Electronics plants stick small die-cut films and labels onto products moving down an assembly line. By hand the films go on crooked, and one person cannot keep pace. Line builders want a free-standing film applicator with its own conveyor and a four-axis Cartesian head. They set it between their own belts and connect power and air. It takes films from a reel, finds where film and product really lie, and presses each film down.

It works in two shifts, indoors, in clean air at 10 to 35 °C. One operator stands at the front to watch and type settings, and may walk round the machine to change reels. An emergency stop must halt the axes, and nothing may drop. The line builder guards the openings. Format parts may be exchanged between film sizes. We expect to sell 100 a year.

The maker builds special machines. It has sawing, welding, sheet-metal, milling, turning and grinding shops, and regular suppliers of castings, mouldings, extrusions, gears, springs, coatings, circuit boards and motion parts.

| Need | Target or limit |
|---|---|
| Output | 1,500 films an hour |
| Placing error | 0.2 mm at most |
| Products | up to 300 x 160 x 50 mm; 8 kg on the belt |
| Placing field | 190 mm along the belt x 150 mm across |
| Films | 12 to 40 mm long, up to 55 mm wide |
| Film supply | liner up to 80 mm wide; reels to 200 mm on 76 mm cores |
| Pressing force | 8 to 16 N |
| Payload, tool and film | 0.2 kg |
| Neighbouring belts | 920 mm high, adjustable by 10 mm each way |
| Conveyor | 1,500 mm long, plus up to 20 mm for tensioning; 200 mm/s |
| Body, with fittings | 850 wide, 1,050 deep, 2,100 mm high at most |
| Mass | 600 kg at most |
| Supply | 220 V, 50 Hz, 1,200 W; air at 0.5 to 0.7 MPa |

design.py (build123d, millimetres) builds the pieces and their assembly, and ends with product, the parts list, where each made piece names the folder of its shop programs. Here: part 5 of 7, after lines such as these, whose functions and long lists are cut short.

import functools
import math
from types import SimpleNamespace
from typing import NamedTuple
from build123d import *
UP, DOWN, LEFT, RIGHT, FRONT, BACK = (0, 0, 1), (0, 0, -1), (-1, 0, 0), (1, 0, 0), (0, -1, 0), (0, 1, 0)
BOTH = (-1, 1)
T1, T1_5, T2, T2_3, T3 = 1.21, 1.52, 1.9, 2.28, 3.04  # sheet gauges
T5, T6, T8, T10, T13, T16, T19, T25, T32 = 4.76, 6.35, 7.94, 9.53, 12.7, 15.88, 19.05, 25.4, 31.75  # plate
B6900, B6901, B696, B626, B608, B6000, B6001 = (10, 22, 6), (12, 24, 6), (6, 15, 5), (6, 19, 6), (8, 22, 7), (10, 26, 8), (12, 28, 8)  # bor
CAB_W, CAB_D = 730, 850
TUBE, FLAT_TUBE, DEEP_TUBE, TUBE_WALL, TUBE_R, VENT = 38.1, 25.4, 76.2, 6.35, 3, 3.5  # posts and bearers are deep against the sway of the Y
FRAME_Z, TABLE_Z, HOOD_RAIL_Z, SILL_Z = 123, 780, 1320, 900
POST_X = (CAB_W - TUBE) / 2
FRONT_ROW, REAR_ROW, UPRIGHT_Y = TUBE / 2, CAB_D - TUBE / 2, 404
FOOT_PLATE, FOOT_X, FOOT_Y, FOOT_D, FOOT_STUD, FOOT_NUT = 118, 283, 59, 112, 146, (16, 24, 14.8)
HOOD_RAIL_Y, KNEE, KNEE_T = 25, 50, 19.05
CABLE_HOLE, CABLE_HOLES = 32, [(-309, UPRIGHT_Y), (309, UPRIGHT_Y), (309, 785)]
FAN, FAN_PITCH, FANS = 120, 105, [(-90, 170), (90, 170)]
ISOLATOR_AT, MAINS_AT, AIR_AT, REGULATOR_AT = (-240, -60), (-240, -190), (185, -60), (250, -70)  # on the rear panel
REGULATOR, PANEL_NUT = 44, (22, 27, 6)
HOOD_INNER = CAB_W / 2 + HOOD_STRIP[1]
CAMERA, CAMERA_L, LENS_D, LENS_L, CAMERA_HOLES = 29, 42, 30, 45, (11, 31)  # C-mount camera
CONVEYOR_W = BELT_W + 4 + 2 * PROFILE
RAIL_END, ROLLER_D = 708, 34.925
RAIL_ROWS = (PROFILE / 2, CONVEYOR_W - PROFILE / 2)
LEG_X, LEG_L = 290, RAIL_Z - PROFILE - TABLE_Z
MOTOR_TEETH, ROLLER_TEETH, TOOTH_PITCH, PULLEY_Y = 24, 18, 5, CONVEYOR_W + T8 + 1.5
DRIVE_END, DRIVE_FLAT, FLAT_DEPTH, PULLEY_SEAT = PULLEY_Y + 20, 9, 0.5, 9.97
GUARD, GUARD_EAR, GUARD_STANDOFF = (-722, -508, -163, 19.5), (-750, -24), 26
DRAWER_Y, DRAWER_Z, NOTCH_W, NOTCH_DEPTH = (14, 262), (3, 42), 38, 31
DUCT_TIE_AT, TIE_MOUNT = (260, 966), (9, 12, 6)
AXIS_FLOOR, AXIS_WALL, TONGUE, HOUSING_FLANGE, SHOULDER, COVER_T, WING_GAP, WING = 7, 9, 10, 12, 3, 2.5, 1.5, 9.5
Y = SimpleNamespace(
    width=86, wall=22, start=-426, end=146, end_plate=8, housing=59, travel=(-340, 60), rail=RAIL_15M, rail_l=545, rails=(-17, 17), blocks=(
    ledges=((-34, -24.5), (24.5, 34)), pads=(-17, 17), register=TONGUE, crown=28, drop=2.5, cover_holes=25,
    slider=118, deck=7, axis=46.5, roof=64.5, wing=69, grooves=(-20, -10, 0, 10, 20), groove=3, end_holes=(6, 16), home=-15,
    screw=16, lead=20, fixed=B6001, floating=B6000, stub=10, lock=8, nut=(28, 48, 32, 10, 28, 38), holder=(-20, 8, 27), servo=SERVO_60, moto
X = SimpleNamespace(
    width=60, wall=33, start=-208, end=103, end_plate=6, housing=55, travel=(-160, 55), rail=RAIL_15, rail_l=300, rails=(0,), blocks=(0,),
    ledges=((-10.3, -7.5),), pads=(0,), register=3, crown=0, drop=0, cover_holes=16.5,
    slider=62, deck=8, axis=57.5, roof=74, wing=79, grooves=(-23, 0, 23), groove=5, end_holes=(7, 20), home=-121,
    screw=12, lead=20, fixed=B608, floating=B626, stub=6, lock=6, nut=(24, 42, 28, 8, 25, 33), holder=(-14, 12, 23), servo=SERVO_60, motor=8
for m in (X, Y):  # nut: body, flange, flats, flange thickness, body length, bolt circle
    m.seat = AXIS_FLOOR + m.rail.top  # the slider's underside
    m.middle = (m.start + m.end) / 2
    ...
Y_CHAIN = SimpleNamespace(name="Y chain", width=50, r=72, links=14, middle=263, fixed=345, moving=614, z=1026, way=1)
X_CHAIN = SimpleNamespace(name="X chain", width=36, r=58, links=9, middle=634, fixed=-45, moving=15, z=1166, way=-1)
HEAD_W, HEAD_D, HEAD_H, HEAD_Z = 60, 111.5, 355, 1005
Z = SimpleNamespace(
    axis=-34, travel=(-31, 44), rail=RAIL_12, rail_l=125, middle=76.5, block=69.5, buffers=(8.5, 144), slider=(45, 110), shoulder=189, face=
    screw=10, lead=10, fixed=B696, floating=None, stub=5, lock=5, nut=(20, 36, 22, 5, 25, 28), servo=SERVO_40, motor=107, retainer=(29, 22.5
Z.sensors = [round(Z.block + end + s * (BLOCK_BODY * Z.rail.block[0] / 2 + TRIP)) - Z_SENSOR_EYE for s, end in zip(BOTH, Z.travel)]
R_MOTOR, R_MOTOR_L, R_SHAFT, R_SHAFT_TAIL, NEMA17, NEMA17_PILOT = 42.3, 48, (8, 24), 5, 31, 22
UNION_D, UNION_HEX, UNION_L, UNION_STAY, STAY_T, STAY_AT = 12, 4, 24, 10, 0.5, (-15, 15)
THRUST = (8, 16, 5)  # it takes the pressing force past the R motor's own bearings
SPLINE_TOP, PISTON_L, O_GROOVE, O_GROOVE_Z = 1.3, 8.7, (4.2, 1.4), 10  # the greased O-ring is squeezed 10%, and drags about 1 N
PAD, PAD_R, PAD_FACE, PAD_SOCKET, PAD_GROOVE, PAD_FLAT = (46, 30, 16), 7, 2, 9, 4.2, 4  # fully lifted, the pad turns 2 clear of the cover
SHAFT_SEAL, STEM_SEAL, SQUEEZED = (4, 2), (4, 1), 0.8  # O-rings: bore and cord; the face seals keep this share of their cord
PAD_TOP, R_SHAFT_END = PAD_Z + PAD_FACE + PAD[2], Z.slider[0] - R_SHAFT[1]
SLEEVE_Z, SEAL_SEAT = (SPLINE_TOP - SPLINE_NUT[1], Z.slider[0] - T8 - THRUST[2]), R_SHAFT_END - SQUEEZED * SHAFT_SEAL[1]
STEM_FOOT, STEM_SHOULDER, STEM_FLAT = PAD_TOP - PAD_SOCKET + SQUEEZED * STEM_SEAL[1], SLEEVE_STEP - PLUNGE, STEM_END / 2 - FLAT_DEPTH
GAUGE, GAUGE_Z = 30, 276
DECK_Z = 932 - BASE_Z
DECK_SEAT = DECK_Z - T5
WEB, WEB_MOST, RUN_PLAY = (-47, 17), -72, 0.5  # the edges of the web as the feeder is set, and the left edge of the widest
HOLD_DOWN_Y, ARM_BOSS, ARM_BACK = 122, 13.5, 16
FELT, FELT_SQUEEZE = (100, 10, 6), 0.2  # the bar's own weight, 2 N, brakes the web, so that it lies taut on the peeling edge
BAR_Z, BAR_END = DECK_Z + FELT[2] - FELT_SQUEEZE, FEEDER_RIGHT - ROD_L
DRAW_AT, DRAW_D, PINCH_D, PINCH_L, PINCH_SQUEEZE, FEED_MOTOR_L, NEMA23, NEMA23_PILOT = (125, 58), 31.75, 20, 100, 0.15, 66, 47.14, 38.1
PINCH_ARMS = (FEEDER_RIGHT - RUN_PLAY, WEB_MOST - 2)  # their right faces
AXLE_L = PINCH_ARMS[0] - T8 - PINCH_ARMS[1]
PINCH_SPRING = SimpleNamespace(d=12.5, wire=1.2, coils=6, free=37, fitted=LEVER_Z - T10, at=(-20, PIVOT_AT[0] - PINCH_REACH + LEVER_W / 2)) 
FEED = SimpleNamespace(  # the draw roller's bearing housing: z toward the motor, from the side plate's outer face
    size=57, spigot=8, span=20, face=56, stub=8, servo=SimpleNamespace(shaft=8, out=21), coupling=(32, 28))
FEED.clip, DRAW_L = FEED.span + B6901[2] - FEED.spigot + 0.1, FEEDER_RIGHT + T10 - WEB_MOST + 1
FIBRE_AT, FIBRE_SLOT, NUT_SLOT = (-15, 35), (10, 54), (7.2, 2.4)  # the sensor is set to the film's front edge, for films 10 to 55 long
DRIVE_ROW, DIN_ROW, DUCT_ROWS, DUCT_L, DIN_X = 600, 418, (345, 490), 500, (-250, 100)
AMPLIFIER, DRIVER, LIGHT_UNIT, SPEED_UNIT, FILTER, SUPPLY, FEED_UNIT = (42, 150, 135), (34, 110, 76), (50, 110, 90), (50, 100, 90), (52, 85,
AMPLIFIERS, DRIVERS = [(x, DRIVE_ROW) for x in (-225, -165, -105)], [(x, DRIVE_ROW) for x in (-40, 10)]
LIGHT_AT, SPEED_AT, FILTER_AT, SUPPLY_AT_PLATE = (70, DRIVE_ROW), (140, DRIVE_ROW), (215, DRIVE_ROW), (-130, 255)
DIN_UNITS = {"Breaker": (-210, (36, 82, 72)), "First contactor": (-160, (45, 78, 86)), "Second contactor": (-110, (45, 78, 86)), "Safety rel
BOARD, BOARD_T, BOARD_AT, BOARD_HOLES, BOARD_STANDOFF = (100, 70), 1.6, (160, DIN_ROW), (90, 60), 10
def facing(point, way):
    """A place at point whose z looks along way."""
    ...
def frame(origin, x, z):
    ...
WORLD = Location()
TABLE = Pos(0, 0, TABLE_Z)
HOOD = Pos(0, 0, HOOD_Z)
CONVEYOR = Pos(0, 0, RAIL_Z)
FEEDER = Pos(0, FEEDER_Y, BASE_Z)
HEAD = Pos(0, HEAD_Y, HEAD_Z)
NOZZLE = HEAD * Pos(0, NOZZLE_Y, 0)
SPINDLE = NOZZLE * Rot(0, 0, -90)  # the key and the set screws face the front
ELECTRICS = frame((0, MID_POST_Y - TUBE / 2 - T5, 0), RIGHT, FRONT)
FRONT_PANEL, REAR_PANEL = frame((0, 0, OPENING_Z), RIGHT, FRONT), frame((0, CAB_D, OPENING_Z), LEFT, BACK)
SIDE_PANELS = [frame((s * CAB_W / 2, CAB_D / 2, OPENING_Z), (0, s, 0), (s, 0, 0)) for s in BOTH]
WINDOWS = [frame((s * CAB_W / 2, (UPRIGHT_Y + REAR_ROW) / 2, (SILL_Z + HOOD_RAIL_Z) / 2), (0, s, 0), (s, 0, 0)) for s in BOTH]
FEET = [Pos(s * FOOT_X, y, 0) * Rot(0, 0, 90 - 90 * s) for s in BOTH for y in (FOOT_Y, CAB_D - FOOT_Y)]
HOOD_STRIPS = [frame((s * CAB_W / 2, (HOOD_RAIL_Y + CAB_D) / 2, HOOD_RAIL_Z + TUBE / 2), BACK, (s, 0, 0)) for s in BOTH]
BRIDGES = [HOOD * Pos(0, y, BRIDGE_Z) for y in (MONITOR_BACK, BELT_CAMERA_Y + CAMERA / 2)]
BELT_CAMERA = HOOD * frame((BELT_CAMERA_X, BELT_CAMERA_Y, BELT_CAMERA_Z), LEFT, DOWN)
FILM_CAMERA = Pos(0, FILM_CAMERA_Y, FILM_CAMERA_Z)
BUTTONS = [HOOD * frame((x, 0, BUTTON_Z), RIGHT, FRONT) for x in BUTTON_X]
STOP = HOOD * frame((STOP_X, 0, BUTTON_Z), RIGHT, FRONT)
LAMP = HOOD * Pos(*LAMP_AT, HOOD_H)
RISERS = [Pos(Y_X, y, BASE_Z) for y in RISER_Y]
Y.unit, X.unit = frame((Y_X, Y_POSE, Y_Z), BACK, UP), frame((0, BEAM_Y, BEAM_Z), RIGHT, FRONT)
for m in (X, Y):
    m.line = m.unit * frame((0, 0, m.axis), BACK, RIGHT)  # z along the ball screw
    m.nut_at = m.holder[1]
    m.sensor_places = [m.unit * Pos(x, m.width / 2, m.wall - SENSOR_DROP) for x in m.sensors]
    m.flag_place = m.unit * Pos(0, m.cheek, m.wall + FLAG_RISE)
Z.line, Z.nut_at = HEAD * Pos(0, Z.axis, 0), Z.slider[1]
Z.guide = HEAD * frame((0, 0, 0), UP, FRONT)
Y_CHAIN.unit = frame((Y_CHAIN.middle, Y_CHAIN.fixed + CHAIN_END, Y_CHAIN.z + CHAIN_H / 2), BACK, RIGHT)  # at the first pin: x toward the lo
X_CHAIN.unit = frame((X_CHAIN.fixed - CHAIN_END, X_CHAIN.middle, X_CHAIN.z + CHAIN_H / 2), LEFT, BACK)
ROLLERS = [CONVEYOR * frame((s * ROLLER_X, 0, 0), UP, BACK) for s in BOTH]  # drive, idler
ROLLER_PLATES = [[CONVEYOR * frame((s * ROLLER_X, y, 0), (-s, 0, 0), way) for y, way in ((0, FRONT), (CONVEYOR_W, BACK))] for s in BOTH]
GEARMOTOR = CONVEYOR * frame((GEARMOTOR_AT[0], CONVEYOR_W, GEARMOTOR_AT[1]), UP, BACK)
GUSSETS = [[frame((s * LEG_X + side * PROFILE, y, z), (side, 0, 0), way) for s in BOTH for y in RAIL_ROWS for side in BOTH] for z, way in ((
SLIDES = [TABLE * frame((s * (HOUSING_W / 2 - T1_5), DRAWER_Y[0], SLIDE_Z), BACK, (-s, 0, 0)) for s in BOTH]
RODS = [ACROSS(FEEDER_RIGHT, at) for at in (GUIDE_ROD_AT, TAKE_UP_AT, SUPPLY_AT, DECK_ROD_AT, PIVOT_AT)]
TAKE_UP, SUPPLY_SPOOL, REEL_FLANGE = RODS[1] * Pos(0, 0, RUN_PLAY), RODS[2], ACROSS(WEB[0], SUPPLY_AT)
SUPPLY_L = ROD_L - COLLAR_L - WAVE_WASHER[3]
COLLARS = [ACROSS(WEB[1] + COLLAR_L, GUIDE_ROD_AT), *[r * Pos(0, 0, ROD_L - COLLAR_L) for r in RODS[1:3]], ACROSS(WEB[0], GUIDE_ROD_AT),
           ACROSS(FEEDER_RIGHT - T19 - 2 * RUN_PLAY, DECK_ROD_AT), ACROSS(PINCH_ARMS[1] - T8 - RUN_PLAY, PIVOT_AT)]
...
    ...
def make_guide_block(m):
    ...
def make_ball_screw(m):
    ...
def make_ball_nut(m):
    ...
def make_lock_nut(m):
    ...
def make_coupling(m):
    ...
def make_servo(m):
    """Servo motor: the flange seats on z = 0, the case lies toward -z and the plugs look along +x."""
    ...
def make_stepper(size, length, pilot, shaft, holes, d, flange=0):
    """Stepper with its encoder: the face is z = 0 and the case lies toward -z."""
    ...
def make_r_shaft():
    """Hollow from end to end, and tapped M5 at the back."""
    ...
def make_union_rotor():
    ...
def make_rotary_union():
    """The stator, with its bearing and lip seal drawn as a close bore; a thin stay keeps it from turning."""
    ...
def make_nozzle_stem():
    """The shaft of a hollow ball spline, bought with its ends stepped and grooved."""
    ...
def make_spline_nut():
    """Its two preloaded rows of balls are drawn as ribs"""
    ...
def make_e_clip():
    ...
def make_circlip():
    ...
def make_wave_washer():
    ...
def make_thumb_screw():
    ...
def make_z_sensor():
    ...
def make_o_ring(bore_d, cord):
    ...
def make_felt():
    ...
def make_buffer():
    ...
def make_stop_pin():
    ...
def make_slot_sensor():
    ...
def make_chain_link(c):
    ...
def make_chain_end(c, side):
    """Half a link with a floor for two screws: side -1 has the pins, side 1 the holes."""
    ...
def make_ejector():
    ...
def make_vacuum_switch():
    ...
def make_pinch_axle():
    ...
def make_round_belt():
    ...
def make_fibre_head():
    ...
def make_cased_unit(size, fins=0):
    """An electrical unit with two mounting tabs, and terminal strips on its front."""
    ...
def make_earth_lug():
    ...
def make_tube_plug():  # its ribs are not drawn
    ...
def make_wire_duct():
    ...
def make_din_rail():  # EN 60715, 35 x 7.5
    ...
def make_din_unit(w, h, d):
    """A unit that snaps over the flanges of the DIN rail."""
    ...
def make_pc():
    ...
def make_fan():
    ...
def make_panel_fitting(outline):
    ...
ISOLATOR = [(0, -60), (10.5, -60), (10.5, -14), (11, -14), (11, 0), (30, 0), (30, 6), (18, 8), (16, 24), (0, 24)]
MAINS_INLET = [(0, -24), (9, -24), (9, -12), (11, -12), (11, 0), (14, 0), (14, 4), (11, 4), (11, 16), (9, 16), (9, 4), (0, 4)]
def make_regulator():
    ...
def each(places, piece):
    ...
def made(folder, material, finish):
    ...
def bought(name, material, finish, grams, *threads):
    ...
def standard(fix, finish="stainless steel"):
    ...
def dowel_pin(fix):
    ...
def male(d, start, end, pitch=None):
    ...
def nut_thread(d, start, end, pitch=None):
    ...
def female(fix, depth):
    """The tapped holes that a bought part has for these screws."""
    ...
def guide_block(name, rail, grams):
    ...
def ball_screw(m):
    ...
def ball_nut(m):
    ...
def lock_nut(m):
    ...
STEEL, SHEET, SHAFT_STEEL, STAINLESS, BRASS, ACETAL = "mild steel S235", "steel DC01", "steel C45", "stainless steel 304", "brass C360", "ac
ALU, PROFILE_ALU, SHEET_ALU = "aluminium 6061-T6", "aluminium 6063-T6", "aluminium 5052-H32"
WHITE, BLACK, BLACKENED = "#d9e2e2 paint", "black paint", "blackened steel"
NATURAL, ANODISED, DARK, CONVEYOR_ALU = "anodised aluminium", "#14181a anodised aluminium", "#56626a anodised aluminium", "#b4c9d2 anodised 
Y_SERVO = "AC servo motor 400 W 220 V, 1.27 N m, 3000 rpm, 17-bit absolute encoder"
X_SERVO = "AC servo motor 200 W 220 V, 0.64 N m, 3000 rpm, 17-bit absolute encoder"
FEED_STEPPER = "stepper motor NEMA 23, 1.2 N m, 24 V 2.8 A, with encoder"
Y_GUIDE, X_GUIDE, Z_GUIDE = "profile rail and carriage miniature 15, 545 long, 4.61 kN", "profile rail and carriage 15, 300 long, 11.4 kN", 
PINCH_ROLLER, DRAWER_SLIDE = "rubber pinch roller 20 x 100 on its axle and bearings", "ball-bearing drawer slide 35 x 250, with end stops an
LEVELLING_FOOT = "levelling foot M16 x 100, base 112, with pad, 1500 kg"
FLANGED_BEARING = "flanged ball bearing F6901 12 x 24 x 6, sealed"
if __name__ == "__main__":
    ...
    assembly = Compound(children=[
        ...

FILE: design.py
        *each([side_tube(s, HOOD_RAIL_Y, HOOD_RAIL_Z + TUBE / 2) for s in BOTH], make_hood_rail()),  # Hood rail
        *each([cross_tube(REAR_ROW, HOOD_RAIL_Z + TUBE / 2)], make_cross_rail()),  # Cross rail
        *each([frame((s * POST_X, UPRIGHT_Y - TUBE / 2 - KNEE / 2, HOOD_RAIL_Z - KNEE / 2), (0, 1, -1), (0, 1, 1)) for s in BOTH], make_knee()),  # Knee
        *each(HOOD_STRIPS, make_hood_strip()),  # Hood strip
        *each(LUGS, make_panel_lug()),  # Panel lug
        *each([p * Pos(0, 0, FRAME_Z - T13 - FOOT_NUT[2]) for p in FEET], make_nut(*FOOT_NUT)),  # Foot lock nut
        *each(FEET, make_foot()),  # Foot
        *each(FEET, make_foot_pad()),  # Foot pad
        EARTHS[2] * make_ring(5.3, 10, LUG_STACK / 2),  # Earth lock washer-1
        EARTHS[2] * make_earth_lug(),  # Earth lug-1
        *each(EARTH_FIX[2].seats, screw(EARTH_FIX[2])),  # Earth stud
        # base plate, riser and film camera
        *each([TABLE * Pos(*at) for at in CABLE_HOLES], make_cable_bush()),  # Cable grommet
        TABLE * make_duct_liner(),  # Duct grommet-1
        TABLE * make_base_plate(),  # Base plate-1
        *each(BASE_FIX.seats, screw(BASE_FIX)),  # Base plate screw
        *each(RISERS, make_riser_leg()),  # Riser leg
        *each(RISER_FIX.seats, screw(RISER_FIX)),  # Riser screw
        TABLE * make_cable_duct(),  # Cable duct-1
        *each(DUCT_FIX.seats, screw(DUCT_FIX)),  # Duct screw
        DUCT_TIE * make_tie_mount(),  # Duct tie mount-1
        *each(DUCT_TIE_FIX.seats, screw(DUCT_TIE_FIX)),  # Duct tie screw
        Y.unit * make_y_bed(),  # Y bed-1
        *each(BED_FIX.seats, screw(BED_FIX)),  # Y bed screw
        TABLE * make_camera_bracket(),  # Camera bracket-1
        FILM_CAMERA * make_camera(),  # Camera-1
        *each(FILM_CAMERA_FIX.seats, screw(FILM_CAMERA_FIX)),  # Film camera screw
        *each(CAMERA_BRACKET_FIX.seats, screw(CAMERA_BRACKET_FIX)),  # Camera bracket screw
        FILM_CAMERA * Pos(0, 0, LENS_L + 3) * make_ring_light(),  # Ring light-1
        # feeder
        FEEDER * make_feeder_foot(),  # Feeder foot-1
        FEEDER * make_feeder_side_plate(),  # Feeder side plate-1
        *each(SIDE_PLATE_FIX.seats, screw(SIDE_PLATE_FIX)),  # Side plate screw
        FEED.line * make_draw_housing(),  # Draw housing-1
        DRAW_BEARINGS[0] * make_inner_ring(B6901),  # Draw bearing inner ring-1
        DRAW_BEARINGS[0] * make_flanged_ring(B6901),  # Draw bearing outer ring-1
        DRAW_BEARINGS[1] * make_inner_ring(B6901),  # Draw bearing inner ring-2
        DRAW_BEARINGS[1] * make_flanged_ring(B6901),  # Draw bearing outer ring-2
        DRAW * make_draw_roller(),  # Draw roller-1
        FEED.line * Pos(0, 0, FEED.clip) * make_circlip(),  # Draw circlip-1
        FEED.line * Pos(0, 0, FEED.coupling_at) * make_coupling(FEED),  # Feed coupling-1
        *each(FEED.hub_fix.seats, screw(FEED.hub_fix)),  # Feed hub screw
        FEED_MOTOR * make_stepper(FEED.size, FEED_MOTOR_L, NEMA23_PILOT, FEED.servo.shaft, NEMA23, 5.1, flange=5),  # Feed motor case-1
        FEED_MOTOR * make_shaft(FEED.servo.shaft, 30, FEED.servo.out),  # Feed motor shaft-1
        *each(FEED_MOTOR_FIX.seats, screw(FEED_MOTOR_FIX)),  # Feed motor screw
        *each(RODS, make_feeder_rod()),  # Feeder rod
        *each(ROD_FIX.seats, screw(ROD_FIX)),  # Rod screw
        *each([FEEDER * Pos(x - PINCH_ARMS[0], 0, 0) for x in PINCH_ARMS], make_pinch_arm()),  # Pinch arm
        PINCH * make_pinch_axle(),  # Pinch roller axle-1
        PINCH * Pos(0, 0, AXLE_L - PINCH_L - 2) * make_ring(8.1, PINCH_D, PINCH_L),  # Pinch roller-1
        *each(PINCH_FIX[0].seats, screw(PINCH_FIX[0])),  # Pinch axle screw
        *each(PINCH_FIX[1].seats, screw(PINCH_FIX[1])),  # Pinch arm screw
        *each([seat for fix in SPRING_PIN_FIX for seat in fix.seats], screw(SPRING_PIN_FIX[0])),  # Spring seat screw
        FEEDER * Pos(*PINCH_SPRING.at, T10) * make_pinch_spring(),  # Pinch spring-1
        FEEDER * make_pinch_lever(),  # Pinch lever-1
        *each(LEVER_FIX.seats, screw(LEVER_FIX)),  # Pinch lever screw
        TAKE_UP * make_spool(),  # Spool-1
        TAKE_UP * make_liner_clasp(),  # Liner clasp-1
        FEEDER * make_round_belt(),  # Round belt-1
        SUPPLY_SPOOL * make_supply_spool(),  # Supply spool-1
        SUPPLY_SPOOL * Pos(0, 0, SUPPLY_L) * make_wave_washer(),  # Reel brake washer-1
        REEL_FLANGE * make_reel_flange(),  # Reel flange-1
        THUMB_SCREW * make_thumb_screw(),  # Reel thumb screw-1
        *each(COLLARS, make_rod_collar()),  # Rod collar
        *each(COLLAR_FIX.seats, screw(COLLAR_FIX)),  # Collar set screw
        FEEDER * make_feeder_cheek(),  # Feeder cheek-1
        *each(CHEEK_FIX.seats, screw(CHEEK_FIX)),  # Cheek screw
        FEEDER * make_pick_plate(),  # Pick plate-1
        FEEDER * Pos(*FIBRE_AT, DECK_SEAT) * make_fibre_head(),  # Fibre sensor-1
        FEEDER * Pos(*FIBRE_AT, DECK_Z - NUT_SLOT[1]) * Rot(0, 0, 90) * make_nut(4, 7, 2),  # Fibre sensor nut-1
        *each(PICK_FIX.seats, screw(PICK_FIX)),  # Pick plate screw
        FEEDER * make_peel_plate(),  # Peel plate-1
        *each(PEEL_FIX.seats, screw(PEEL_FIX)),  # Peel plate screw
        FEEDER * make_hold_down_arm(),  # Hold-down arm-1
        FEEDER * make_hold_down_bar(),  # Hold down bar-1

        FEEDER * Pos(WEB_MOST + FELT[0] / 2, HOLD_DOWN_Y, BAR_Z) * make_felt(),  # Brake felt-1
        *each(HOLD_DOWN_FIX.seats, screw(HOLD_DOWN_FIX)),  # Hold-down screw
        FEED_UNIT_AT * make_cased_unit(FEED_UNIT),  # Feeder controller-1
        *each(FEED_UNIT_FIX.seats, screw(FEED_UNIT_FIX)),  # Feeder controller screw
        *each(FEEDER_FIX.seats, screw(FEEDER_FIX)),  # Feeder screw
        *each(flush(FEEDER_DOWELS), dowel(FEEDER_DOWELS)),  # Feeder dowel
        # Y axis
        Y.unit * make_y_base(),  # Y base-1
        *each(Y.base_fix.seats, screw(Y.base_fix)),  # Y base screw
        *each(flush(Y.base_dowels), dowel(Y.base_dowels)),  # Y base dowel
        *each([Y.unit * Pos(Y.middle, y, AXIS_FLOOR) for y in Y.rails], make_rail(Y)),  # Y rail
        *each([Y.unit * Pos(x, y, AXIS_FLOOR) for y in Y.rails for x in Y.blocks], make_guide_block(Y)),  # Y guide block
        *each(Y.rail_fix.seats, screw(Y.rail_fix)),  # Y rail screw
        Y.unit * make_y_slider(),  # Y slider-1
        *each(Y.block_fix.seats, screw(Y.block_fix)),  # Y block screw
        Y.line * make_ball_screw(Y),  # Y ball screw-1
        Y.line * make_ball_nut(Y),  # Y ball nut-1
        Y.unit * make_y_nut_holder(),  # Y nut holder-1
        *each(Y.nut_fix.seats, screw(Y.nut_fix)),  # Y nut screw
        *each(Y.holder_fix.seats, screw(Y.holder_fix)),  # Y holder screw
        Y.unit * make_y_housing(),  # Y housing-1
        *each(Y.housing_fix.seats, screw(Y.housing_fix)),  # Y housing screw
        Y.line * Pos(0, 0, Y.shoulder) * make_inner_ring(Y.fixed),  # Y fixed inner ring-1
        Y.line * Pos(0, 0, Y.shoulder) * make_outer_ring(Y.fixed),  # Y fixed outer ring-1
        Y.line * Pos(0, 0, Y.shoulder + Y.fixed[2]) * make_inner_ring(Y.fixed),  # Y fixed inner ring-2
        Y.line * Pos(0, 0, Y.shoulder + Y.fixed[2]) * make_outer_ring(Y.fixed),  # Y fixed outer ring-2
        Y.line * make_y_retainer(),  # Y retainer-1
        *each(Y.retainer_fix.seats, screw(Y.retainer_fix)),  # Y retainer screw
        Y.line * Pos(0, 0, Y.clamp) * make_lock_nut(Y),  # Y lock nut-1
        Y.line * Pos(0, 0, Y.coupling_at) * make_coupling(Y),  # Y coupling-1
        *each(Y.hub_fix.seats, screw(Y.hub_fix)),  # Y hub screw
        Y.line * Pos(0, 0, Y.face) * Rot(180, 0, 0) * make_servo(Y),  # Y motor case-1
        Y.line * Pos(0, 0, Y.face) * Rot(180, 0, 0) * make_shaft(Y.servo.shaft, 30, Y.servo.out),  # Y motor rotor-1
        *each(Y.motor_fix.seats, screw(Y.motor_fix)),  # Y motor screw
        Y.line * Pos(0, 0, Y.shoulder - Y.thread_l - Y.floating[2]) * make_inner_ring(Y.floating),  # Y floating inner ring-1
        Y.line * Pos(0, 0, Y.shoulder - Y.thread_l - Y.floating[2]) * make_outer_ring(Y.floating),  # Y floating outer ring-1
        Y.unit * make_y_end_plate(),  # Y end plate-1
        *each(Y.end_fix.seats, screw(Y.end_fix)),  # Y end screw
        *each(buffers(Y), make_buffer()),  # Buffer
        Y.unit * make_y_cover(),  # Y cover-1
        *each(Y.cover_fix.seats, screw(Y.cover_fix)),  # Y cover screw
        *each(Y.sensor_places, make_slot_sensor()),  # Slot sensor
        *each(Y.sensor_fix.seats, screw(Y.sensor_fix)),  # Y sensor screw
        Y.flag_place * make_sensor_flag(),  # Sensor flag-1
        *each(Y.flag_fix.seats, screw(Y.flag_fix)),  # Y flag screw with thread lock
        WORLD * make_y_chain_tray(),  # Y chain tray-1
        *each(Y_TRAY_FIX.seats, screw(Y_TRAY_FIX)),  # Y tray screw
        # beam and X axis
        WORLD * make_carriage_plate(),  # Carriage plate-1
        *each(Y.wing_fix.seats, screw(Y.wing_fix)),  # Carriage screw
        *each(flush(Y.wing_dowels), dowel(Y.wing_dowels)),  # Carriage dowel
        WORLD * make_beam_spacer(),  # Beam spacer-1
        WORLD * make_beam_shelf(),  # Beam shelf-1
        WORLD * make_beam_back(),  # Beam back-1
        *each(BEAM_BACK_FIX.seats, screw(BEAM_BACK_FIX)),  # Beam back screw
        *each(flush(BEAM_DOWELS), dowel(BEAM_DOWELS)),  # Beam dowel
        *each(SHELF_FIX.seats, screw(SHELF_FIX)),  # Shelf screw
        *each(flush(SHELF_DOWELS), dowel(SHELF_DOWELS)),  # Shelf dowel
        X.unit * make_x_base(),  # X base-1
        *each(X.base_fix.seats, screw(X.base_fix)),  # X base screw
        *each([X.unit * Pos(X.middle, y, AXIS_FLOOR) for y in X.rails], make_rail(X)),  # X rail
        *each([X.unit * Pos(x, y, AXIS_FLOOR) for y in X.rails for x in X.blocks], make_guide_block(X)),  # X guide block
        *each(X.rail_fix.seats, screw(X.rail_fix)),  # X rail screw
        X.unit * make_x_slider(),  # X slider-1
        *each(X.block_fix.seats, screw(X.block_fix)),  # X block screw
        X.line * make_ball_screw(X),  # X ball screw-1
        X.line * make_ball_nut(X),  # X ball nut-1
        X.unit * make_x_nut_holder(),  # X nut holder-1
        *each(X.nut_fix.seats, screw(X.nut_fix)),  # X nut screw
        *each(X.holder_fix.seats, screw(X.holder_fix)),  # X holder screw
        X.unit * make_x_housing(),  # X housing-1
        *each(X.housing_fix.seats, screw(X.housing_fix)),  # X housing screw
        X.line * Pos(0, 0, X.shoulder) * make_inner_ring(X.fixed),  # X fixed inner ring-1
        X.line * Pos(0, 0, X.shoulder) * make_outer_ring(X.fixed),  # X fixed outer ring-1
        X.line * Pos(0, 0, X.shoulder + X.fixed[2]) * make_inner_ring(X.fixed),  # X fixed inner ring-2
        X.line * Pos(0, 0, X.shoulder + X.fixed[2]) * make_outer_ring(X.fixed),  # X fixed outer ring-2
        X.line * make_x_retainer(),  # X retainer-1
        *each(X.retainer_fix.seats, screw(X.retainer_fix)),  # X retainer screw
        X.line * Pos(0, 0, X.clamp) * make_lock_nut(X),  # X lock nut-1
        X.line * Pos(0, 0, X.coupling_at) * make_coupling(X),  # X coupling-1
        *each(X.hub_fix.seats, screw(X.hub_fix)),  # X hub screw
        X.line * Pos(0, 0, X.face) * Rot(180, 0, 0) * make_servo(X),  # X motor case-1
        X.line * Pos(0, 0, X.face) * Rot(180, 0, 0) * make_shaft(X.servo.shaft, 30, X.servo.out),  # X motor rotor-1
        *each(X.motor_fix.seats, screw(X.motor_fix)),  # X motor screw
        X.line * Pos(0, 0, X.shoulder - X.thread_l - X.floating[2]) * make_inner_ring(X.floating),  # X floating inner ring-1
        X.line * Pos(0, 0, X.shoulder - X.thread_l - X.floating[2]) * make_outer_ring(X.floating),  # X floating outer ring-1
        X.unit * make_x_end_plate(),  # X end plate-1
        *each(X.end_fix.seats, screw(X.end_fix)),  # X end screw
        *each(buffers(X), make_buffer()),  # Buffer
        X.unit * make_x_cover(),  # X cover-1
        *each(X.cover_fix.seats, screw(X.cover_fix)),  # X cover screw
        *each(X.sensor_places, make_slot_sensor()),  # Slot sensor
        *each(X.sensor_fix.seats, screw(X.sensor_fix)),  # X sensor screw
        X.flag_place * make_sensor_flag(),  # Sensor flag-2
        *each(X.flag_fix.seats, screw(X.flag_fix)),  # X flag screw with thread lock
        WORLD * make_x_chain_tray(),  # X chain tray-1
        *each(X_TRAY_FIX.seats, screw(X_TRAY_FIX)),  # X tray screw with thread lock
        WORLD * make_y_chain_bracket(),  # Y chain bracket-1
        *each(Y_BRACKET_FIX.seats, screw(Y_BRACKET_FIX)),  # Y bracket screw with thread lock
        EARTHS[1] * make_ring(5.3, 10, LUG_STACK / 2),  # Earth lock washer-2
        EARTHS[1] * make_earth_lug(),  # Earth lug-2
        *each(EARTH_FIX[1].seats, screw(EARTH_FIX[1])),  # Earth stud
        # head
        HEAD * make_head_back_plate(),  # Head back plate-1
        *each(X.wing_fix.seats, screw(X.wing_fix)),  # Head screw
        *each(flush(X.wing_dowels), dowel(X.wing_dowels)),  # Head dowel
        Z.guide * Pos(Z.middle, 0, 0) * make_rail(Z),  # Z rail-1
        Z.guide * Pos(Z.block, 0, 0) * make_guide_block(Z),  # Z guide block-1
        *each(Z.rail_fix.seats, screw(Z.rail_fix)),  # Z rail screw
        *each([HEAD * facing((0, 0, z), FRONT) for z in Z.buffers], make_stop_pin()),  # Z stop pin
        *each(Z_SENSORS, make_z_sensor()),  # Z sensor
        *each(Z.sensor_fix.seats, screw(Z.sensor_fix)),  # Z sensor screw
        HEAD * make_z_slider(),  # Z slider-1
        *each(Z.block_fix.seats, screw(Z.block_fix)),  # Z block screw
        Z.line * make_ball_screw(Z),  # Z ball screw-1
        Z.line * make_ball_nut(Z),  # Z ball nut-1
        *each(Z.nut_fix.seats, screw(Z.nut_fix)),  # Z nut screw
        HEAD * make_z_housing(),  # Z housing-1
        *each(Z.housing_fix.seats, screw(Z.housing_fix)),  # Z housing screw
        *each(flush(Z.housing_dowels), dowel(Z.housing_dowels)),  # Z housing dowel
        Z.line * Pos(0, 0, Z.shoulder) * make_inner_ring(Z.fixed),  # Z fixed inner ring-1
        Z.line * Pos(0, 0, Z.shoulder) * make_outer_ring(Z.fixed),  # Z fixed outer ring-1
        Z.line * Pos(0, 0, Z.shoulder + Z.fixed[2]) * make_inner_ring(Z.fixed),  # Z fixed inner ring-2
        Z.line * Pos(0, 0, Z.shoulder + Z.fixed[2]) * make_outer_ring(Z.fixed),  # Z fixed outer ring-2
        Z.line * make_z_retainer(),  # Z retainer-1
        *each(Z.retainer_fix.seats, screw(Z.retainer_fix)),  # Z retainer screw
        Z.line * Pos(0, 0, Z.clamp) * make_lock_nut(Z),  # Z lock nut-1
        Z.line * Pos(0, 0, Z.coupling_at) * make_coupling(Z),  # Z coupling-1
        *each(Z.hub_fix.seats, screw(Z.hub_fix)),  # Z hub screw
        Z.line * Pos(0, 0, Z.face) * Rot(180, 0, 90) * make_servo(Z),  # Z motor case-1
        Z.line * Pos(0, 0, Z.face) * Rot(180, 0, 90) * make_shaft(Z.servo.shaft, 30, Z.servo.out),  # Z motor rotor-1
        *each(Z.motor_fix.seats, screw(Z.motor_fix)),  # Z motor screw
        HEAD * make_motor_shelf(),  # Motor shelf-1
        R_MOTOR_AT * make_stepper(R_MOTOR, R_MOTOR_L, NEMA17_PILOT, R_SHAFT[0], NEMA17, 3),  # R motor case-1
        R_MOTOR_AT * make_r_shaft(),  # R motor shaft-1
        *each(R_MOTOR_FIX.seats, screw(R_MOTOR_FIX)),  # R motor screw
        STAY_FOOT * make_standoff(3, 5.5, UNION_STAY, 5),  # Union standoff-1
        UNION * make_union_rotor(),  # Rotary union rotor-1
        UNION * make_rotary_union(),  # Rotary union-1
        *each(STAY_FIX.seats, screw(STAY_FIX)),  # Union stay screw
        *each(MOTOR_SHELF_FIX.seats, screw(MOTOR_SHELF_FIX)),  # Motor shelf screw
        NOZZLE * Pos(0, 0, SLEEVE_Z[1]) * make_ring(THRUST[0], THRUST[1] - 0.2, THRUST[2] / 2),  # Thrust shaft washer-1
        NOZZLE * Pos(0, 0, SLEEVE_Z[1] + THRUST[2] / 2) * make_ring(THRUST[0] + 0.2, THRUST[1], THRUST[2] / 2),  # Thrust housing washer-1
        SPINDLE * make_nozzle_stem(),  # Nozzle stem-1
        SPINDLE * make_spline_nut(),  # Spline nut-1
        SPINDLE * Pos(0, 0, SPLINE_TOP) * make_e_clip(),  # Stem clip-1
        NOZZLE * Pos(0, 0, O_GROOVE_Z + O_GROOVE[1] / 2) * make_o_ring(*STEM_SEAL),  # Stem O-ring-1
        NOZZLE * Pos(0, 0, PAD_TOP) * make_nozzle_spring(),  # Nozzle spring-1
        SPINDLE * make_nozzle_sleeve(),  # Nozzle sleeve-1
        *each(KEY_FIX.seats, screw(KEY_FIX)),  # Key screw
        NOZZLE * Pos(0, 0, (R_SHAFT_END + SEAL_SEAT) / 2) * make_o_ring(*SHAFT_SEAL),  # Shaft O-ring-1
        NOZZLE * make_suction_pad(),  # Suction pad-1
        NOZZLE * Pos(0, 0, (STEM_FOOT + PAD_TOP - PAD_SOCKET) / 2) * make_o_ring(*STEM_SEAL),  # Pad O-ring-1
        NOZZLE * make_pad_face(),  # Pad face-1
        *each(PAD_FIX.seats, screw(PAD_FIX)),  # Pad set screw
        *each(SLEEVE_FIX.seats, screw(SLEEVE_FIX)),  # Sleeve set screw
        HEAD * make_ejector(),  # Ejector-1
        *each(EJECTOR_FIX.seats, screw(EJECTOR_FIX)),  # Ejector screw
        HEAD * make_x_chain_bracket(),  # X chain bracket-1
        *each(X_BRACKET_FIX.seats, screw(X_BRACKET_FIX)),  # X bracket screw with thread lock
        HEAD * make_head_cover(),  # Head cover-1
        HEAD * make_head_cover_side(),  # Head cover side-1
        *each(HEAD_COVER_FIX.seats, screw(HEAD_COVER_FIX)),  # Head cover screw with thread lock
        HEAD * frame((0, -HEAD_D, GAUGE_Z), RIGHT, FRONT) * make_vacuum_switch(),  # Vacuum switch-1
        # cable chains
        X_CHAIN.ends[0] * make_chain_end(X_CHAIN, -1),  # X chain fixed end-1
        *each(X_CHAIN.fixed_fix.seats, screw(X_CHAIN.fixed_fix)),  # X chain screw with thread lock
        *each(X_CHAIN.places, make_chain_link(X_CHAIN)),  # X chain link
        X_CHAIN.ends[1] * make_chain_end(X_CHAIN, 1),  # X chain moving end-1
        *each(X_CHAIN.moving_fix.seats, screw(X_CHAIN.moving_fix)),  # X chain end screw with thread lock
        X_CHAIN.ties[0] * make_chain_tie(X_CHAIN),  # X chain cable tie-1
        X_CHAIN.ties[1] * make_chain_tie(X_CHAIN),  # X chain cable tie-2
        Y_CHAIN.ends[0] * make_chain_end(Y_CHAIN, -1),  # Y chain fixed end-1
        *each(Y_CHAIN.fixed_fix.seats, screw(Y_CHAIN.fixed_fix)),  # Y chain screw with thread lock
        *each(Y_CHAIN.places, make_chain_link(Y_CHAIN)),  # Y chain link
        Y_CHAIN.ends[1] * make_chain_end(Y_CHAIN, 1),  # Y chain moving end-1
        *each(Y_CHAIN.moving_fix.seats, screw(Y_CHAIN.moving_fix)),  # Y chain end screw with thread lock
        Y_CHAIN.ties[0] * make_chain_tie(Y_CHAIN),  # Y chain cable tie-1
        Y_CHAIN.ties[1] * make_chain_tie(Y_CHAIN),  # Y chain cable tie-2
        # keyboard drawer
        TABLE * make_drawer_tray(),  # Drawer tray-1
        SLIDES[0] * make_slide_channel(),  # Slide channel-1
        SLIDES[0] * make_slide_runner(),  # Slide runner-1
        SLIDES[1] * make_slide_channel(),  # Slide channel-2
        SLIDES[1] * make_slide_runner(),  # Slide runner-2
        *each(DRAWER_FIX.seats, screw(DRAWER_FIX)),  # Drawer screw
        TABLE * Pos(0, DRAWER_Y[0] + 70, DRAWER_Z[0] + T1) * make_keyboard(),  # Keyboard-1
        TABLE * make_drawer_housing(),  # Drawer housing-1
        *each(SLIDE_FIX.seats, screw(SLIDE_FIX)),  # Slide screw
        *each(HOUSING_FIX.seats, screw(HOUSING_FIX)),  # Drawer housing screw
        # conveyor
        *each([CONVEYOR * frame((-RAIL_END, y, 0), UP, RIGHT) for y in RAIL_ROWS], make_conveyor_rail()),  # Conveyor rail
        *each(RAIL_NUTS, make_slot_nut()),  # Slot nut
        CONVEYOR * make_belt_bed(),  # Belt bed-1
        *each([s * Pos(0, 0, -WASHER[2]) for s in BELT_BED_FIX.seats], make_ring(*WASHER)),  # Belt bed washer
        *each(BELT_BED_FIX.seats, screw(BELT_BED_FIX)),  # Belt bed screw
        ROLLERS[0] * make_drive_roller(),  # Drive roller-1
        ROLLERS[1] * make_idler_roller(),  # Idler roller-1
        CONVEYOR * make_conveyor_belt(),  # Conveyor belt-1
        ROLLER_PLATES[0][0] * make_inner_ring(B6900),  # Roller bearing inner ring-1
        ROLLER_PLATES[0][0] * make_outer_ring(B6900),  # Roller bearing outer ring-1
        ROLLER_PLATES[0][1] * make_inner_ring(B6900),  # Roller bearing inner ring-2
        ROLLER_PLATES[0][1] * make_outer_ring(B6900),  # Roller bearing outer ring-2
        *each(ROLLER_PLATES[0], make_drive_roller_plate()),  # Drive roller plate
        ROLLER_PLATES[1][0] * make_inner_ring(B6900),  # Roller bearing inner ring-3
        ROLLER_PLATES[1][0] * make_outer_ring(B6900),  # Roller bearing outer ring-3
        ROLLER_PLATES[1][1] * make_inner_ring(B6900),  # Roller bearing inner ring-4
        ROLLER_PLATES[1][1] * make_outer_ring(B6900),  # Roller bearing outer ring-4
        *each(ROLLER_PLATES[1], make_idler_roller_plate()),  # Idler roller plate
        *each(ROLLER_PLATE_FIX.seats, screw(ROLLER_PLATE_FIX)),  # Roller plate screw
        *each(JACKS, make_jack_block()),  # Jack block
        *each(JACK_BLOCK_FIX.seats, screw(JACK_BLOCK_FIX)),  # Jack block screw
        *each(JACK_FIX.seats, screw(JACK_FIX)),  # Jack screw
        CONVEYOR * make_motor_plate(),  # Motor plate-1
        *each(MOTOR_PLATE_FIX.seats, screw(MOTOR_PLATE_FIX)),  # Motor plate screw
        GEARMOTOR * make_gearmotor(),  # Belt motor case-1
        GEARMOTOR * make_shaft(10, 30, DRIVE_END - CONVEYOR_W, flat=DRIVE_FLAT),  # Belt motor shaft-1
        *each(GEARMOTOR_FIX.seats, screw(GEARMOTOR_FIX)),  # Belt motor screw
        PULLEYS[0] * make_pulley(ROLLER_TEETH),  # Roller pulley-1
        *each(PULLEY_FIX[0].seats, screw(PULLEY_FIX[0])),  # Roller pulley set screw
        PULLEYS[1] * make_pulley(MOTOR_TEETH),  # Motor pulley-1
        *each(PULLEY_FIX[1].seats, screw(PULLEY_FIX[1])),  # Motor pulley set screw
        CONVEYOR * make_timing_belt(),  # Timing belt-1
        *each([s * Pos(0, 0, -T1 - GUARD_STANDOFF) for s in GUARD_FIX.seats], make_standoff(4, 7, GUARD_STANDOFF, 6)),  # Guard standoff
        CONVEYOR * make_drive_guard(),  # Drive guard-1
        GUARD_FILLER * make_guard_filler(),  # Guard filler-1
        *each(GUARD_FIX.seats, screw(GUARD_FIX)),  # Guard screw
        CONVEYOR * make_guard_lid(),  # Guard lid-1
        *each(LID_FIX.seats, screw(LID_FIX)),  # Guard lid screw
        CONVEYOR * make_infeed_guide(),  # Infeed guide-1
        *each(GUIDE_FIX.seats, screw(GUIDE_FIX)),  # Guide screw
        *each(GUIDE_PIN_FIX.seats, screw(GUIDE_PIN_FIX)),  # Guide grip screw
        CONVEYOR * make_outfeed_bracket(),  # Outfeed bracket-1
        *each(OUTFEED_BRACKET_FIX.seats, screw(OUTFEED_BRACKET_FIX)),  # Outfeed bracket screw
        OUTFEED * make_outfeed_sensor(),  # Outfeed sensor-1
        *each(OUTFEED_FIX.seats, screw(OUTFEED_FIX)),  # Outfeed sensor screw
        *each([Pos(s * LEG_X, y, TABLE_Z) for s in BOTH for y in RAIL_ROWS], make_conveyor_leg()),  # Conveyor leg
        *each(LEG_NUTS, make_slot_nut()),  # Slot nut
        *each(GUSSETS[1], make_corner_bracket()),  # Corner bracket
        *each(GUSSET_RAIL_FIX.seats, screw(GUSSET_RAIL_FIX)),  # Bracket rail screw
        *each(GUSSET_LEG_FIX[1].seats, screw(GUSSET_LEG_FIX[1])),  # Upper leg screw
        *each(GUSSETS[0], make_corner_bracket()),  # Corner bracket
        *each(GUSSET_LEG_FIX[0].seats, screw(GUSSET_LEG_FIX[0])),  # Lower leg screw
        *each(GUSSET_FOOT_FIX.seats, screw(GUSSET_FOOT_FIX)),  # Bracket foot screw
        # electrics
        ELECTRICS * make_electrical_plate(),  # Electrical plate-1
        *each(PLATE_FIX.seats, screw(PLATE_FIX)),  # Electrical plate screw
        *each([ON_PLATE(at) for at in AMPLIFIERS], make_cased_unit(AMPLIFIER, fins=9)),  # Servo amplifier
        *each([ON_PLATE(at) for at in DRIVERS], make_cased_unit(DRIVER, fins=5)),  # Stepper driver
        ON_PLATE(LIGHT_AT) * make_cased_unit(LIGHT_UNIT),  # Light controller-1
        ON_PLATE(SPEED_AT) * make_cased_unit(SPEED_UNIT),  # Speed controller-1
        ON_PLATE(FILTER_AT) * make_cased_unit(FILTER),  # Mains filter-1
        ON_PLATE(SUPPLY_AT_PLATE) * make_cased_unit(SUPPLY),  # Power supply-1
        *each(UNIT_FIX.seats, screw(UNIT_FIX)),  # Unit screw
        *each([ON_PLATE((0, y)) for y in DUCT_ROWS], make_wire_duct()),  # Wire duct
        *each(WIRE_DUCT_FIX.seats, screw(WIRE_DUCT_FIX)),  # Wire duct screw

        ON_PLATE((0, DIN_ROW)) * make_din_rail(),  # DIN rail-1
        *each(DIN_FIX.seats, screw(DIN_FIX)),  # DIN rail screw
        ON_PLATE((DIN_UNITS["Breaker"][0], DIN_ROW)) * make_din_unit(*DIN_UNITS["Breaker"][1]),  # Breaker-1
        ON_PLATE((DIN_UNITS["First contactor"][0], DIN_ROW)) * make_din_unit(*DIN_UNITS["First contactor"][1]),  # Contactor-1
        ON_PLATE((DIN_UNITS["Second contactor"][0], DIN_ROW)) * make_din_unit(*DIN_UNITS["Second contactor"][1]),  # Contactor-2
        ON_PLATE((DIN_UNITS["Safety relay"][0], DIN_ROW)) * make_din_unit(*DIN_UNITS["Safety relay"][1]),  # Safety relay-1
        ON_PLATE((DIN_UNITS["Terminal blocks"][0], DIN_ROW)) * make_din_unit(*DIN_UNITS["Terminal blocks"][1]),  # Terminal blocks-1
        ON_PLATE((DIN_UNITS["Mains terminals"][0], DIN_ROW)) * make_din_unit(*DIN_UNITS["Mains terminals"][1]),  # Mains terminals-1
        ON_PLATE((DIN_UNITS["Guard terminals"][0], DIN_ROW)) * make_din_unit(*DIN_UNITS["Guard terminals"][1]),  # Guard terminals-1
        EARTHS[0] * make_ring(5.3, 10, LUG_STACK / 2),  # Earth lock washer-3
        EARTHS[0] * make_earth_lug(),  # Earth lug-3
        *each(EARTH_FIX[0].seats, screw(EARTH_FIX[0])),  # Earth stud
        *each([s * Pos(0, 0, -BOARD_T - BOARD_STANDOFF) for s in BOARD_FIX.seats], make_standoff(3, 5.5, BOARD_STANDOFF, 5)),  # Board standoff
        BOARD_PLACE * make_output_board(),  # Output board-1
        *each(BOARD_FIX.seats, screw(BOARD_FIX)),  # Board screw
        PC_PLACE * make_pc(),  # PC-1
        *each(PC_FIX.seats, screw(PC_FIX)),  # PC screw
        FIBRE_AMPLIFIER * make_fibre_amplifier(),  # Fibre amplifier-1
        *each(AMPLIFIER_FIX.seats, screw(AMPLIFIER_FIX)),  # Fibre amplifier screw
        *each(POST_TIES, make_post_tie()),  # Upright cable tie
        *each(FLAT_CLIPS, make_flat_clip()),  # Upright cable clip
        # hood
        *each(WINDOWS, make_side_window()),  # Side window
        *each(WINDOW_FIX.seats, screw(WINDOW_FIX)),  # Window screw with nylon patch
        HOOD * make_hood_skin(),  # Hood skin-1
        *each(BRIDGES, make_hood_bridge()),  # Hood bridge
        HOOD * Pos(-HOOD_INNER, 0, 0) * make_hood_side(),  # Hood side-1
        HOOD * Pos(HOOD_INNER + T2, 0, 0) * make_hood_side(),  # Hood side-2
        MONITOR_AT * make_monitor(),  # Monitor-1
        MONITOR_AT * make_screen(),  # Monitor screen-1
        *each(MONITOR_FIX.seats, screw(MONITOR_FIX)),  # Monitor screw
        BELT_CAMERA * make_camera(),  # Camera-2
        *each(BELT_CAMERA_FIX.seats, screw(BELT_CAMERA_FIX)),  # Belt camera screw
        BELT_CAMERA * Pos(0, 0, LENS_L + 3) * make_ring_light(),  # Ring light-2
        *each(BUTTONS, make_push_button()),  # Push button
        STOP * make_stop_body(),  # Stop button case-1
        STOP * make_stop_head(),  # Stop button mushroom-1
        LAMP * make_lamp_body(),  # Signal lamp body-1
        LAMP * make_lamp_lens(),  # Signal lamp lens-1
        *each([p * Pos(0, 0, -T2 - PANEL_NUT[2]) for p in (*BUTTONS, STOP, LAMP)], make_nut(*PANEL_NUT)),  # Panel nut
        *each(EARTH_FIX[4].seats, screw(EARTH_FIX[4])),  # Earth screw
        EARTHS[4] * make_ring(5.3, 10, LUG_STACK / 2),  # Earth lock washer-4
        EARTHS[4] * make_earth_lug(),  # Earth lug-4
        EARTHS[4] * Pos(0, 0, LUG_STACK) * make_nut(5, 8, 4.7),  # Earth nut-1
        *each([*WALL_TIES, *BRIDGE_TIES[0], *BRIDGE_TIES[1]], make_post_tie(0, 14)),  # Hood cable tie
        *each(HOOD_FIX.seats, screw(HOOD_FIX)),  # Hood screw
        # panels
        *each([facing((s * POST_X, CAB_D, HOOD_RAIL_Z + TUBE / 2), BACK) for s in BOTH], make_tube_plug()),  # Tube plug
        REAR_PANEL * make_rear_panel(),  # Rear panel-1
        *each([ON_REAR(at) for at in FANS], make_fan()),  # Fan
        *each(FAN_FIX.seats, screw(FAN_FIX)),  # Fan screw
        ON_REAR(ISOLATOR_AT) * make_panel_fitting(ISOLATOR),  # Isolator-1
        ON_REAR(MAINS_AT) * make_panel_fitting(MAINS_INLET),  # Mains inlet-1
        *each([ON_REAR(at) * Pos(0, 0, -T2_3 - PANEL_NUT[2]) for at in (ISOLATOR_AT, MAINS_AT)], make_nut(*PANEL_NUT)),  # Panel nut
        ON_REAR(AIR_AT) * make_panel_grommet(),  # Hose grommet-1
        ON_REAR(REGULATOR_AT) * make_regulator(),  # Filter regulator-1
        *each(REGULATOR_FIX.seats, screw(REGULATOR_FIX)),  # Regulator screw
        *each(EARTH_FIX[3].seats, screw(EARTH_FIX[3])),  # Earth screw
        EARTHS[3] * make_ring(5.3, 10, LUG_STACK / 2),  # Earth lock washer-5
        EARTHS[3] * make_earth_lug(),  # Earth lug-5
        EARTHS[3] * Pos(0, 0, LUG_STACK) * make_nut(5, 8, 4.7),  # Earth nut-2
        *each(PANEL_FIX[1].seats, screw(PANEL_FIX[1])),  # Rear panel screw
        FRONT_PANEL * make_front_panel(),  # Front panel-1
        *each(PANEL_FIX[0].seats, screw(PANEL_FIX[0])),  # Front panel screw
        *each(SIDE_PANELS, make_side_panel()),  # Side panel
        *each(PANEL_FIX[2].seats, screw(PANEL_FIX[2])),  # Side panel screw
    ])

    product = {
        "name": "Belt-line film applicator with a four-axis Cartesian robot",
        "yearly": 100,
        "pieces": {
            "Corner post": made("corner_post", STEEL, WHITE),
            "Side rail": made("side_rail", STEEL, WHITE),
            "Cross rail": made("cross_rail", STEEL, WHITE),
            "Floor bearer": made("floor_bearer", STEEL, WHITE),
            "Foot plate": made("foot_plate", STEEL, WHITE),
            "Floor plate": made("floor_plate", STEEL, WHITE),
            "Mid post": made("mid_post", STEEL, WHITE),
            "Rear post": made("rear_post", STEEL, WHITE),
            "Top side rail": made("top_side_rail", STEEL, WHITE),
            "Top cross rail": made("top_cross_rail", STEEL, WHITE),
            "Table bearer": made("table_bearer", STEEL, WHITE),
            "Table plate": made("table_plate", STEEL, WHITE),
            "Upright": made("upright", STEEL, WHITE),
            "Amplifier upright": made("amplifier_upright", STEEL, WHITE),
            "Sill": made("sill", STEEL, WHITE),
            "Rear frame": made("rear_frame", STEEL, WHITE),
            "Hood rail": made("hood_rail", STEEL, WHITE),
            "Knee": made("knee", STEEL, WHITE),
            "Hood strip": made("hood_strip", STEEL, WHITE),
            "Panel lug": made("panel_lug", STEEL, WHITE),
            "Foot lock nut": {"bought": "ISO4032 M16"},
            "Foot": bought(LEVELLING_FOOT, "steel", "chrome", 815, male(16, (0, 0, 46), (0, 0, FOOT_STUD))),
            "Foot pad": bought(LEVELLING_FOOT, "TPU", "#f07818 plastic", 110),
            "Earth lock washer": bought("serrated lock washer M5", "steel", "zinc steel", 0.3),
            "Earth lug": bought("crimp ring lug M5, 2.5 mm2", "copper", "tin", 1),
            "Earth stud": standard(EARTH_FIX[0]),
            "Cable grommet": bought("sleeve grommet for a 32 mm hole", "rubber", "black rubber", 7),
            "Duct grommet": bought("self-adhesive grommet strip 25 x 1.5", "rubber", "black rubber", 7),
            "Base plate": made("base_plate", STEEL, BLACKENED),
            "Base plate screw": standard(BASE_FIX),
            "Riser leg": made("riser_leg", STEEL, BLACKENED),
            "Riser screw": standard(RISER_FIX),
            "Cable duct": made("cable_duct", SHEET, WHITE),
            "Duct screw": standard(DUCT_FIX),
            "Duct tie mount": bought("cable tie mount with M4 insert", "PA6", "black plastic", 1.2, nut_thread(4, (0, 0, 0), (0, 0, TIE_MOUNT[2]))),
            "Duct tie screw": standard(DUCT_TIE_FIX),
            "Y bed": made("y_bed", STEEL, BLACKENED),
            "Y bed screw": standard(BED_FIX),
            "Camera bracket": made("camera_bracket", SHEET, BLACK),
            "Camera": bought("CCD camera GigE 12 V 3 W with C-mount lens", "aluminium", "black paint", 160, *female(FILM_CAMERA_FIX, 5.5)),
            "Film camera screw": standard(FILM_CAMERA_FIX),
            "Camera bracket screw": standard(CAMERA_BRACKET_FIX),
            "Ring light": bought("LED ring light 70 mm, 24 V 4 W, with lens clamp", "aluminium", "black paint", 110),
            "Feeder foot": made("feeder_foot", ALU, NATURAL),
            "Feeder side plate": made("feeder_side_plate", ALU, NATURAL),
            "Side plate screw": standard(SIDE_PLATE_FIX),
            "Draw housing": made("draw_housing", ALU, NATURAL),
            "Draw bearing inner ring": bought(FLANGED_BEARING, "bearing steel", "bright steel", 4),
            "Draw bearing outer ring": bought(FLANGED_BEARING, "bearing steel", "bright steel", 8),
            "Draw roller": made("draw_roller", ALU, NATURAL),
            "Draw circlip": bought("external circlip DIN 471, 12 x 1", "spring steel", "blackened steel", 0.5),
            "Feed coupling": bought("slit-hub disc coupling 32 x 28, bores 8 and 8", "aluminium", "aluminium", 55, *female(FEED.hub_fix, FEED.hub_fix.length - FEED.hub_fix.d)),
            "Feed hub screw": standard(FEED.hub_fix),
            "Feed motor case": bought(FEED_STEPPER, "steel", "black paint", 800),
            "Feed motor shaft": bought(FEED_STEPPER, "steel", "bright steel", 20),
            "Feed motor screw": standard(FEED_MOTOR_FIX),
            "Feeder rod": made("feeder_rod", STAINLESS, "stainless steel"),
            "Rod screw": standard(ROD_FIX),
            "Pinch arm": made("pinch_arm", ALU, NATURAL),
            "Pinch roller axle": bought(PINCH_ROLLER, "steel", "bright steel", 47, *[nut_thread(4, (0, 0, z), (0, 0, z + 10), 0.7) for z in (0, AXLE_L - 10)]),
            "Pinch roller": bought(PINCH_ROLLER, "rubber NBR", "black rubber", 50),
            "Pinch axle screw": standard(PINCH_FIX[0]),
            "Pinch arm screw": standard(PINCH_FIX[1]),
            "Spring seat screw": standard(SPRING_PIN_FIX[0]),
            "Pinch spring": made("pinch_spring", "spring steel", "blackened steel"),
            "Pinch lever": made("pinch_lever", ALU, NATURAL),
            "Pinch lever screw": standard(LEVER_FIX),
            "Spool": made("spool", ACETAL, "white plastic"),
            "Liner clasp": {**made("liner_clasp", STAINLESS, "stainless steel"), "flexible": True},
            "Round belt": bought("round belt PU 4 mm, endless, 280 long before stretching", "TPU", "green plastic", 4),
            "Supply spool": made("supply_spool", ACETAL, "white plastic"),
            "Reel brake washer": {**bought("wave washer 20 x 28, 40 N at 0.9 high", "spring steel", "blackened steel", 0.7), "flexible": True},
            "Reel flange": made("reel_flange", ALU, NATURAL),
            "Reel thumb screw": bought("knurled thumb screw DIN 464 M4 x 16", "stainless steel 304", "stainless steel", 8, male(4, (0, 0, 0), (0, 0, -16))),
            "Rod collar": made("rod_collar", ALU, NATURAL),
            "Collar set screw": standard(COLLAR_FIX),
            "Feeder cheek": made("feeder_cheek", ALU, NATURAL),
            "Cheek screw": standard(CHEEK_FIX),
            "Pick plate": made("pick_plate", ALU, "#d5d8d8 ptfe"),
            "Fibre sensor": bought("reflective fibre sensor head M4", "brass", "nickel", 2, male(4, (0, 0, 0), (0, 0, T5 - 0.3))),
            "Fibre sensor nut": {"bought": "ISO4035 M4"},
            "Pick plate screw": standard(PICK_FIX),
            "Peel plate": made("peel_plate", STAINLESS, "stainless steel"),
            "Peel plate screw": standard(PEEL_FIX),
            "Hold-down arm": made("hold_down_arm", ALU, NATURAL),
            "Hold down bar": made("hold_down_bar", STAINLESS, "stainless steel"),
            "Brake felt": bought("self-adhesive felt strip 10 x 6, 100 long", "felt", "grey felt", 2),
            "Hold-down screw": standard(HOLD_DOWN_FIX),
            "Feeder controller": bought("feeder controller 24 V 2 W", "ABS", "#2c3540 plastic", 90),
            "Feeder controller screw": standard(FEED_UNIT_FIX),
            "Feeder screw": standard(FEEDER_FIX),
            "Feeder dowel": dowel_pin(FEEDER_DOWELS),
            "Y base": made("y_base", PROFILE_ALU, NATURAL),
            "Y base screw": standard(Y.base_fix),
            "Y base dowel": dowel_pin(Y.base_dowels),
            "Y rail": bought(Y_GUIDE, "bearing steel", "ground steel", 575),
            "Y guide block": guide_block(Y_GUIDE, Y.rail, 59),
            "Y rail screw": standard(Y.rail_fix),
            "Y slider": made("y_slider", ALU, ANODISED),
            "Y block screw": standard(Y.block_fix),
            "Y ball screw": ball_screw(Y),
            "Y ball nut": ball_nut(Y),
            "Y nut holder": made("y_nut_holder", ALU, ANODISED),
            "Y nut screw": standard(Y.nut_fix),
            "Y holder screw": standard(Y.holder_fix),
            "Y housing": made("y_housing", ALU, NATURAL),
            "Y housing screw": standard(Y.housing_fix),
            "Y fixed inner ring": bought("angular contact ball bearing 12 x 28 x 8, sealed", "bearing steel", "bright steel", 7.3),
            "Y fixed outer ring": bought("angular contact ball bearing 12 x 28 x 8, sealed", "bearing steel", "bright steel", 15),
            "Y retainer": made("y_retainer", STEEL, "zinc steel"),
            "Y retainer screw": standard(Y.retainer_fix),
            "Y lock nut": lock_nut(Y),
            "Y coupling": bought("slit-hub disc coupling 32 x 28, bores 10 and 14", "aluminium", "aluminium", 50, *female(Y.hub_fix, Y.hub_fix.length - Y.hub_fix.d)),
            "Y hub screw": standard(Y.hub_fix),
            "Y motor case": bought(Y_SERVO, "aluminium", "#2b3033 paint", 1185),
            "Y motor rotor": bought(Y_SERVO, "steel", "bright steel", 65),
            "Y motor screw": standard(Y.motor_fix),
            "Y floating inner ring": {"bought": "BEARING 6000"},
            "Y floating outer ring": {"bought": "BEARING 6000"},
            "Y end plate": made("y_end_plate", ALU, ANODISED),
            "Y end screw": standard(Y.end_fix),
            "Buffer": bought("urethane buffer pad 30 x 7 x 8, 90 Shore A, self-adhesive", "rubber", "black rubber", 2),
            "Y cover": made("y_cover", PROFILE_ALU, "#9aa3a6 anodised aluminium"),
            "Y cover screw": standard(Y.cover_fix),
            "Slot sensor": bought("slot sensor 24 V 20 mA, limit and home switch", "PBT", "#3a3d40 plastic", 4),
            "Y sensor screw": standard(Y.sensor_fix),
            "Sensor flag": made("sensor_flag", STAINLESS, "stainless steel"),
            "Y flag screw with thread lock": standard(Y.flag_fix),
            "Y chain tray": made("y_chain_tray", SHEET, WHITE),
            "Y tray screw": standard(Y_TRAY_FIX),
            "Carriage plate": made("carriage_plate", ALU, ANODISED),
            "Carriage screw": standard(Y.wing_fix),
            "Carriage dowel": dowel_pin(Y.wing_dowels),
            "Beam spacer": made("beam_spacer", ALU, ANODISED),
            "Beam shelf": made("beam_shelf", ALU, ANODISED),
            "Beam back": made("beam_back", ALU, ANODISED),
            "Beam back screw": standard(BEAM_BACK_FIX),
            "Beam dowel": dowel_pin(BEAM_DOWELS),
            "Shelf screw": standard(SHELF_FIX),
            "Shelf dowel": dowel_pin(SHELF_DOWELS),
            "X base": made("x_base", PROFILE_ALU, DARK),
            "X base screw": standard(X.base_fix),
            "X rail": bought(X_GUIDE, "bearing steel", "ground steel", 430),
            "X guide block": guide_block(X_GUIDE, X.rail, 180),
            "X rail screw": standard(X.rail_fix),
            "X slider": made("x_slider", ALU, ANODISED),
            "X block screw": standard(X.block_fix),
            "X ball screw": ball_screw(X),
            "X ball nut": ball_nut(X),
            "X nut holder": made("x_nut_holder", ALU, ANODISED),
            "X nut screw": standard(X.nut_fix),
            "X holder screw": standard(X.holder_fix),
            "X housing": made("x_housing", ALU, NATURAL),
            "X housing screw": standard(X.housing_fix),
            "X fixed inner ring": bought("angular contact ball bearing 8 x 22 x 7, sealed", "bearing steel", "bright steel", 4),
            "X fixed outer ring": bought("angular contact ball bearing 8 x 22 x 7, sealed", "bearing steel", "bright steel", 10),
            "X retainer": made("x_retainer", STEEL, "zinc steel"),
            "X retainer screw": standard(X.retainer_fix),
            "X lock nut": lock_nut(X),
            "X coupling": bought("slit-hub disc coupling 32 x 28, bores 6 and 14", "aluminium", "aluminium", 50, *female(X.hub_fix, X.hub_fix.length - X.hub_fix.d)),
            "X hub screw": standard(X.hub_fix),
            "X motor case": bought(X_SERVO, "aluminium", "#2b3033 paint", 785),
            "X motor rotor": bought(X_SERVO, "steel", "bright steel", 65),
            "X motor screw": standard(X.motor_fix),
            "X floating inner ring": {"bought": "BEARING 626"},
            "X floating outer ring": {"bought": "BEARING 626"},
            "X end plate": made("x_end_plate", ALU, DARK),
            "X end screw": standard(X.end_fix),
            "X cover": made("x_cover", PROFILE_ALU, DARK),
            "X cover screw": standard(X.cover_fix),
            "X sensor screw": standard(X.sensor_fix),
            "X flag screw with thread lock": standard(X.flag_fix),
            "X chain tray": made("x_chain_tray", SHEET, BLACK),
            "X tray screw with thread lock": standard(X_TRAY_FIX),
            "Y chain bracket": made("y_chain_bracket", SHEET, WHITE),
            "Y bracket screw with thread lock": standard(Y_BRACKET_FIX),
            "Head back plate": made("head_back_plate", ALU, ANODISED),
            "Head screw": standard(X.wing_fix),
            "Head dowel": dowel_pin(X.wing_dowels),
            "Z rail": bought(Z_GUIDE, "bearing steel", "ground steel", 81),
            "Z guide block": guide_block(Z_GUIDE, Z.rail, 54),
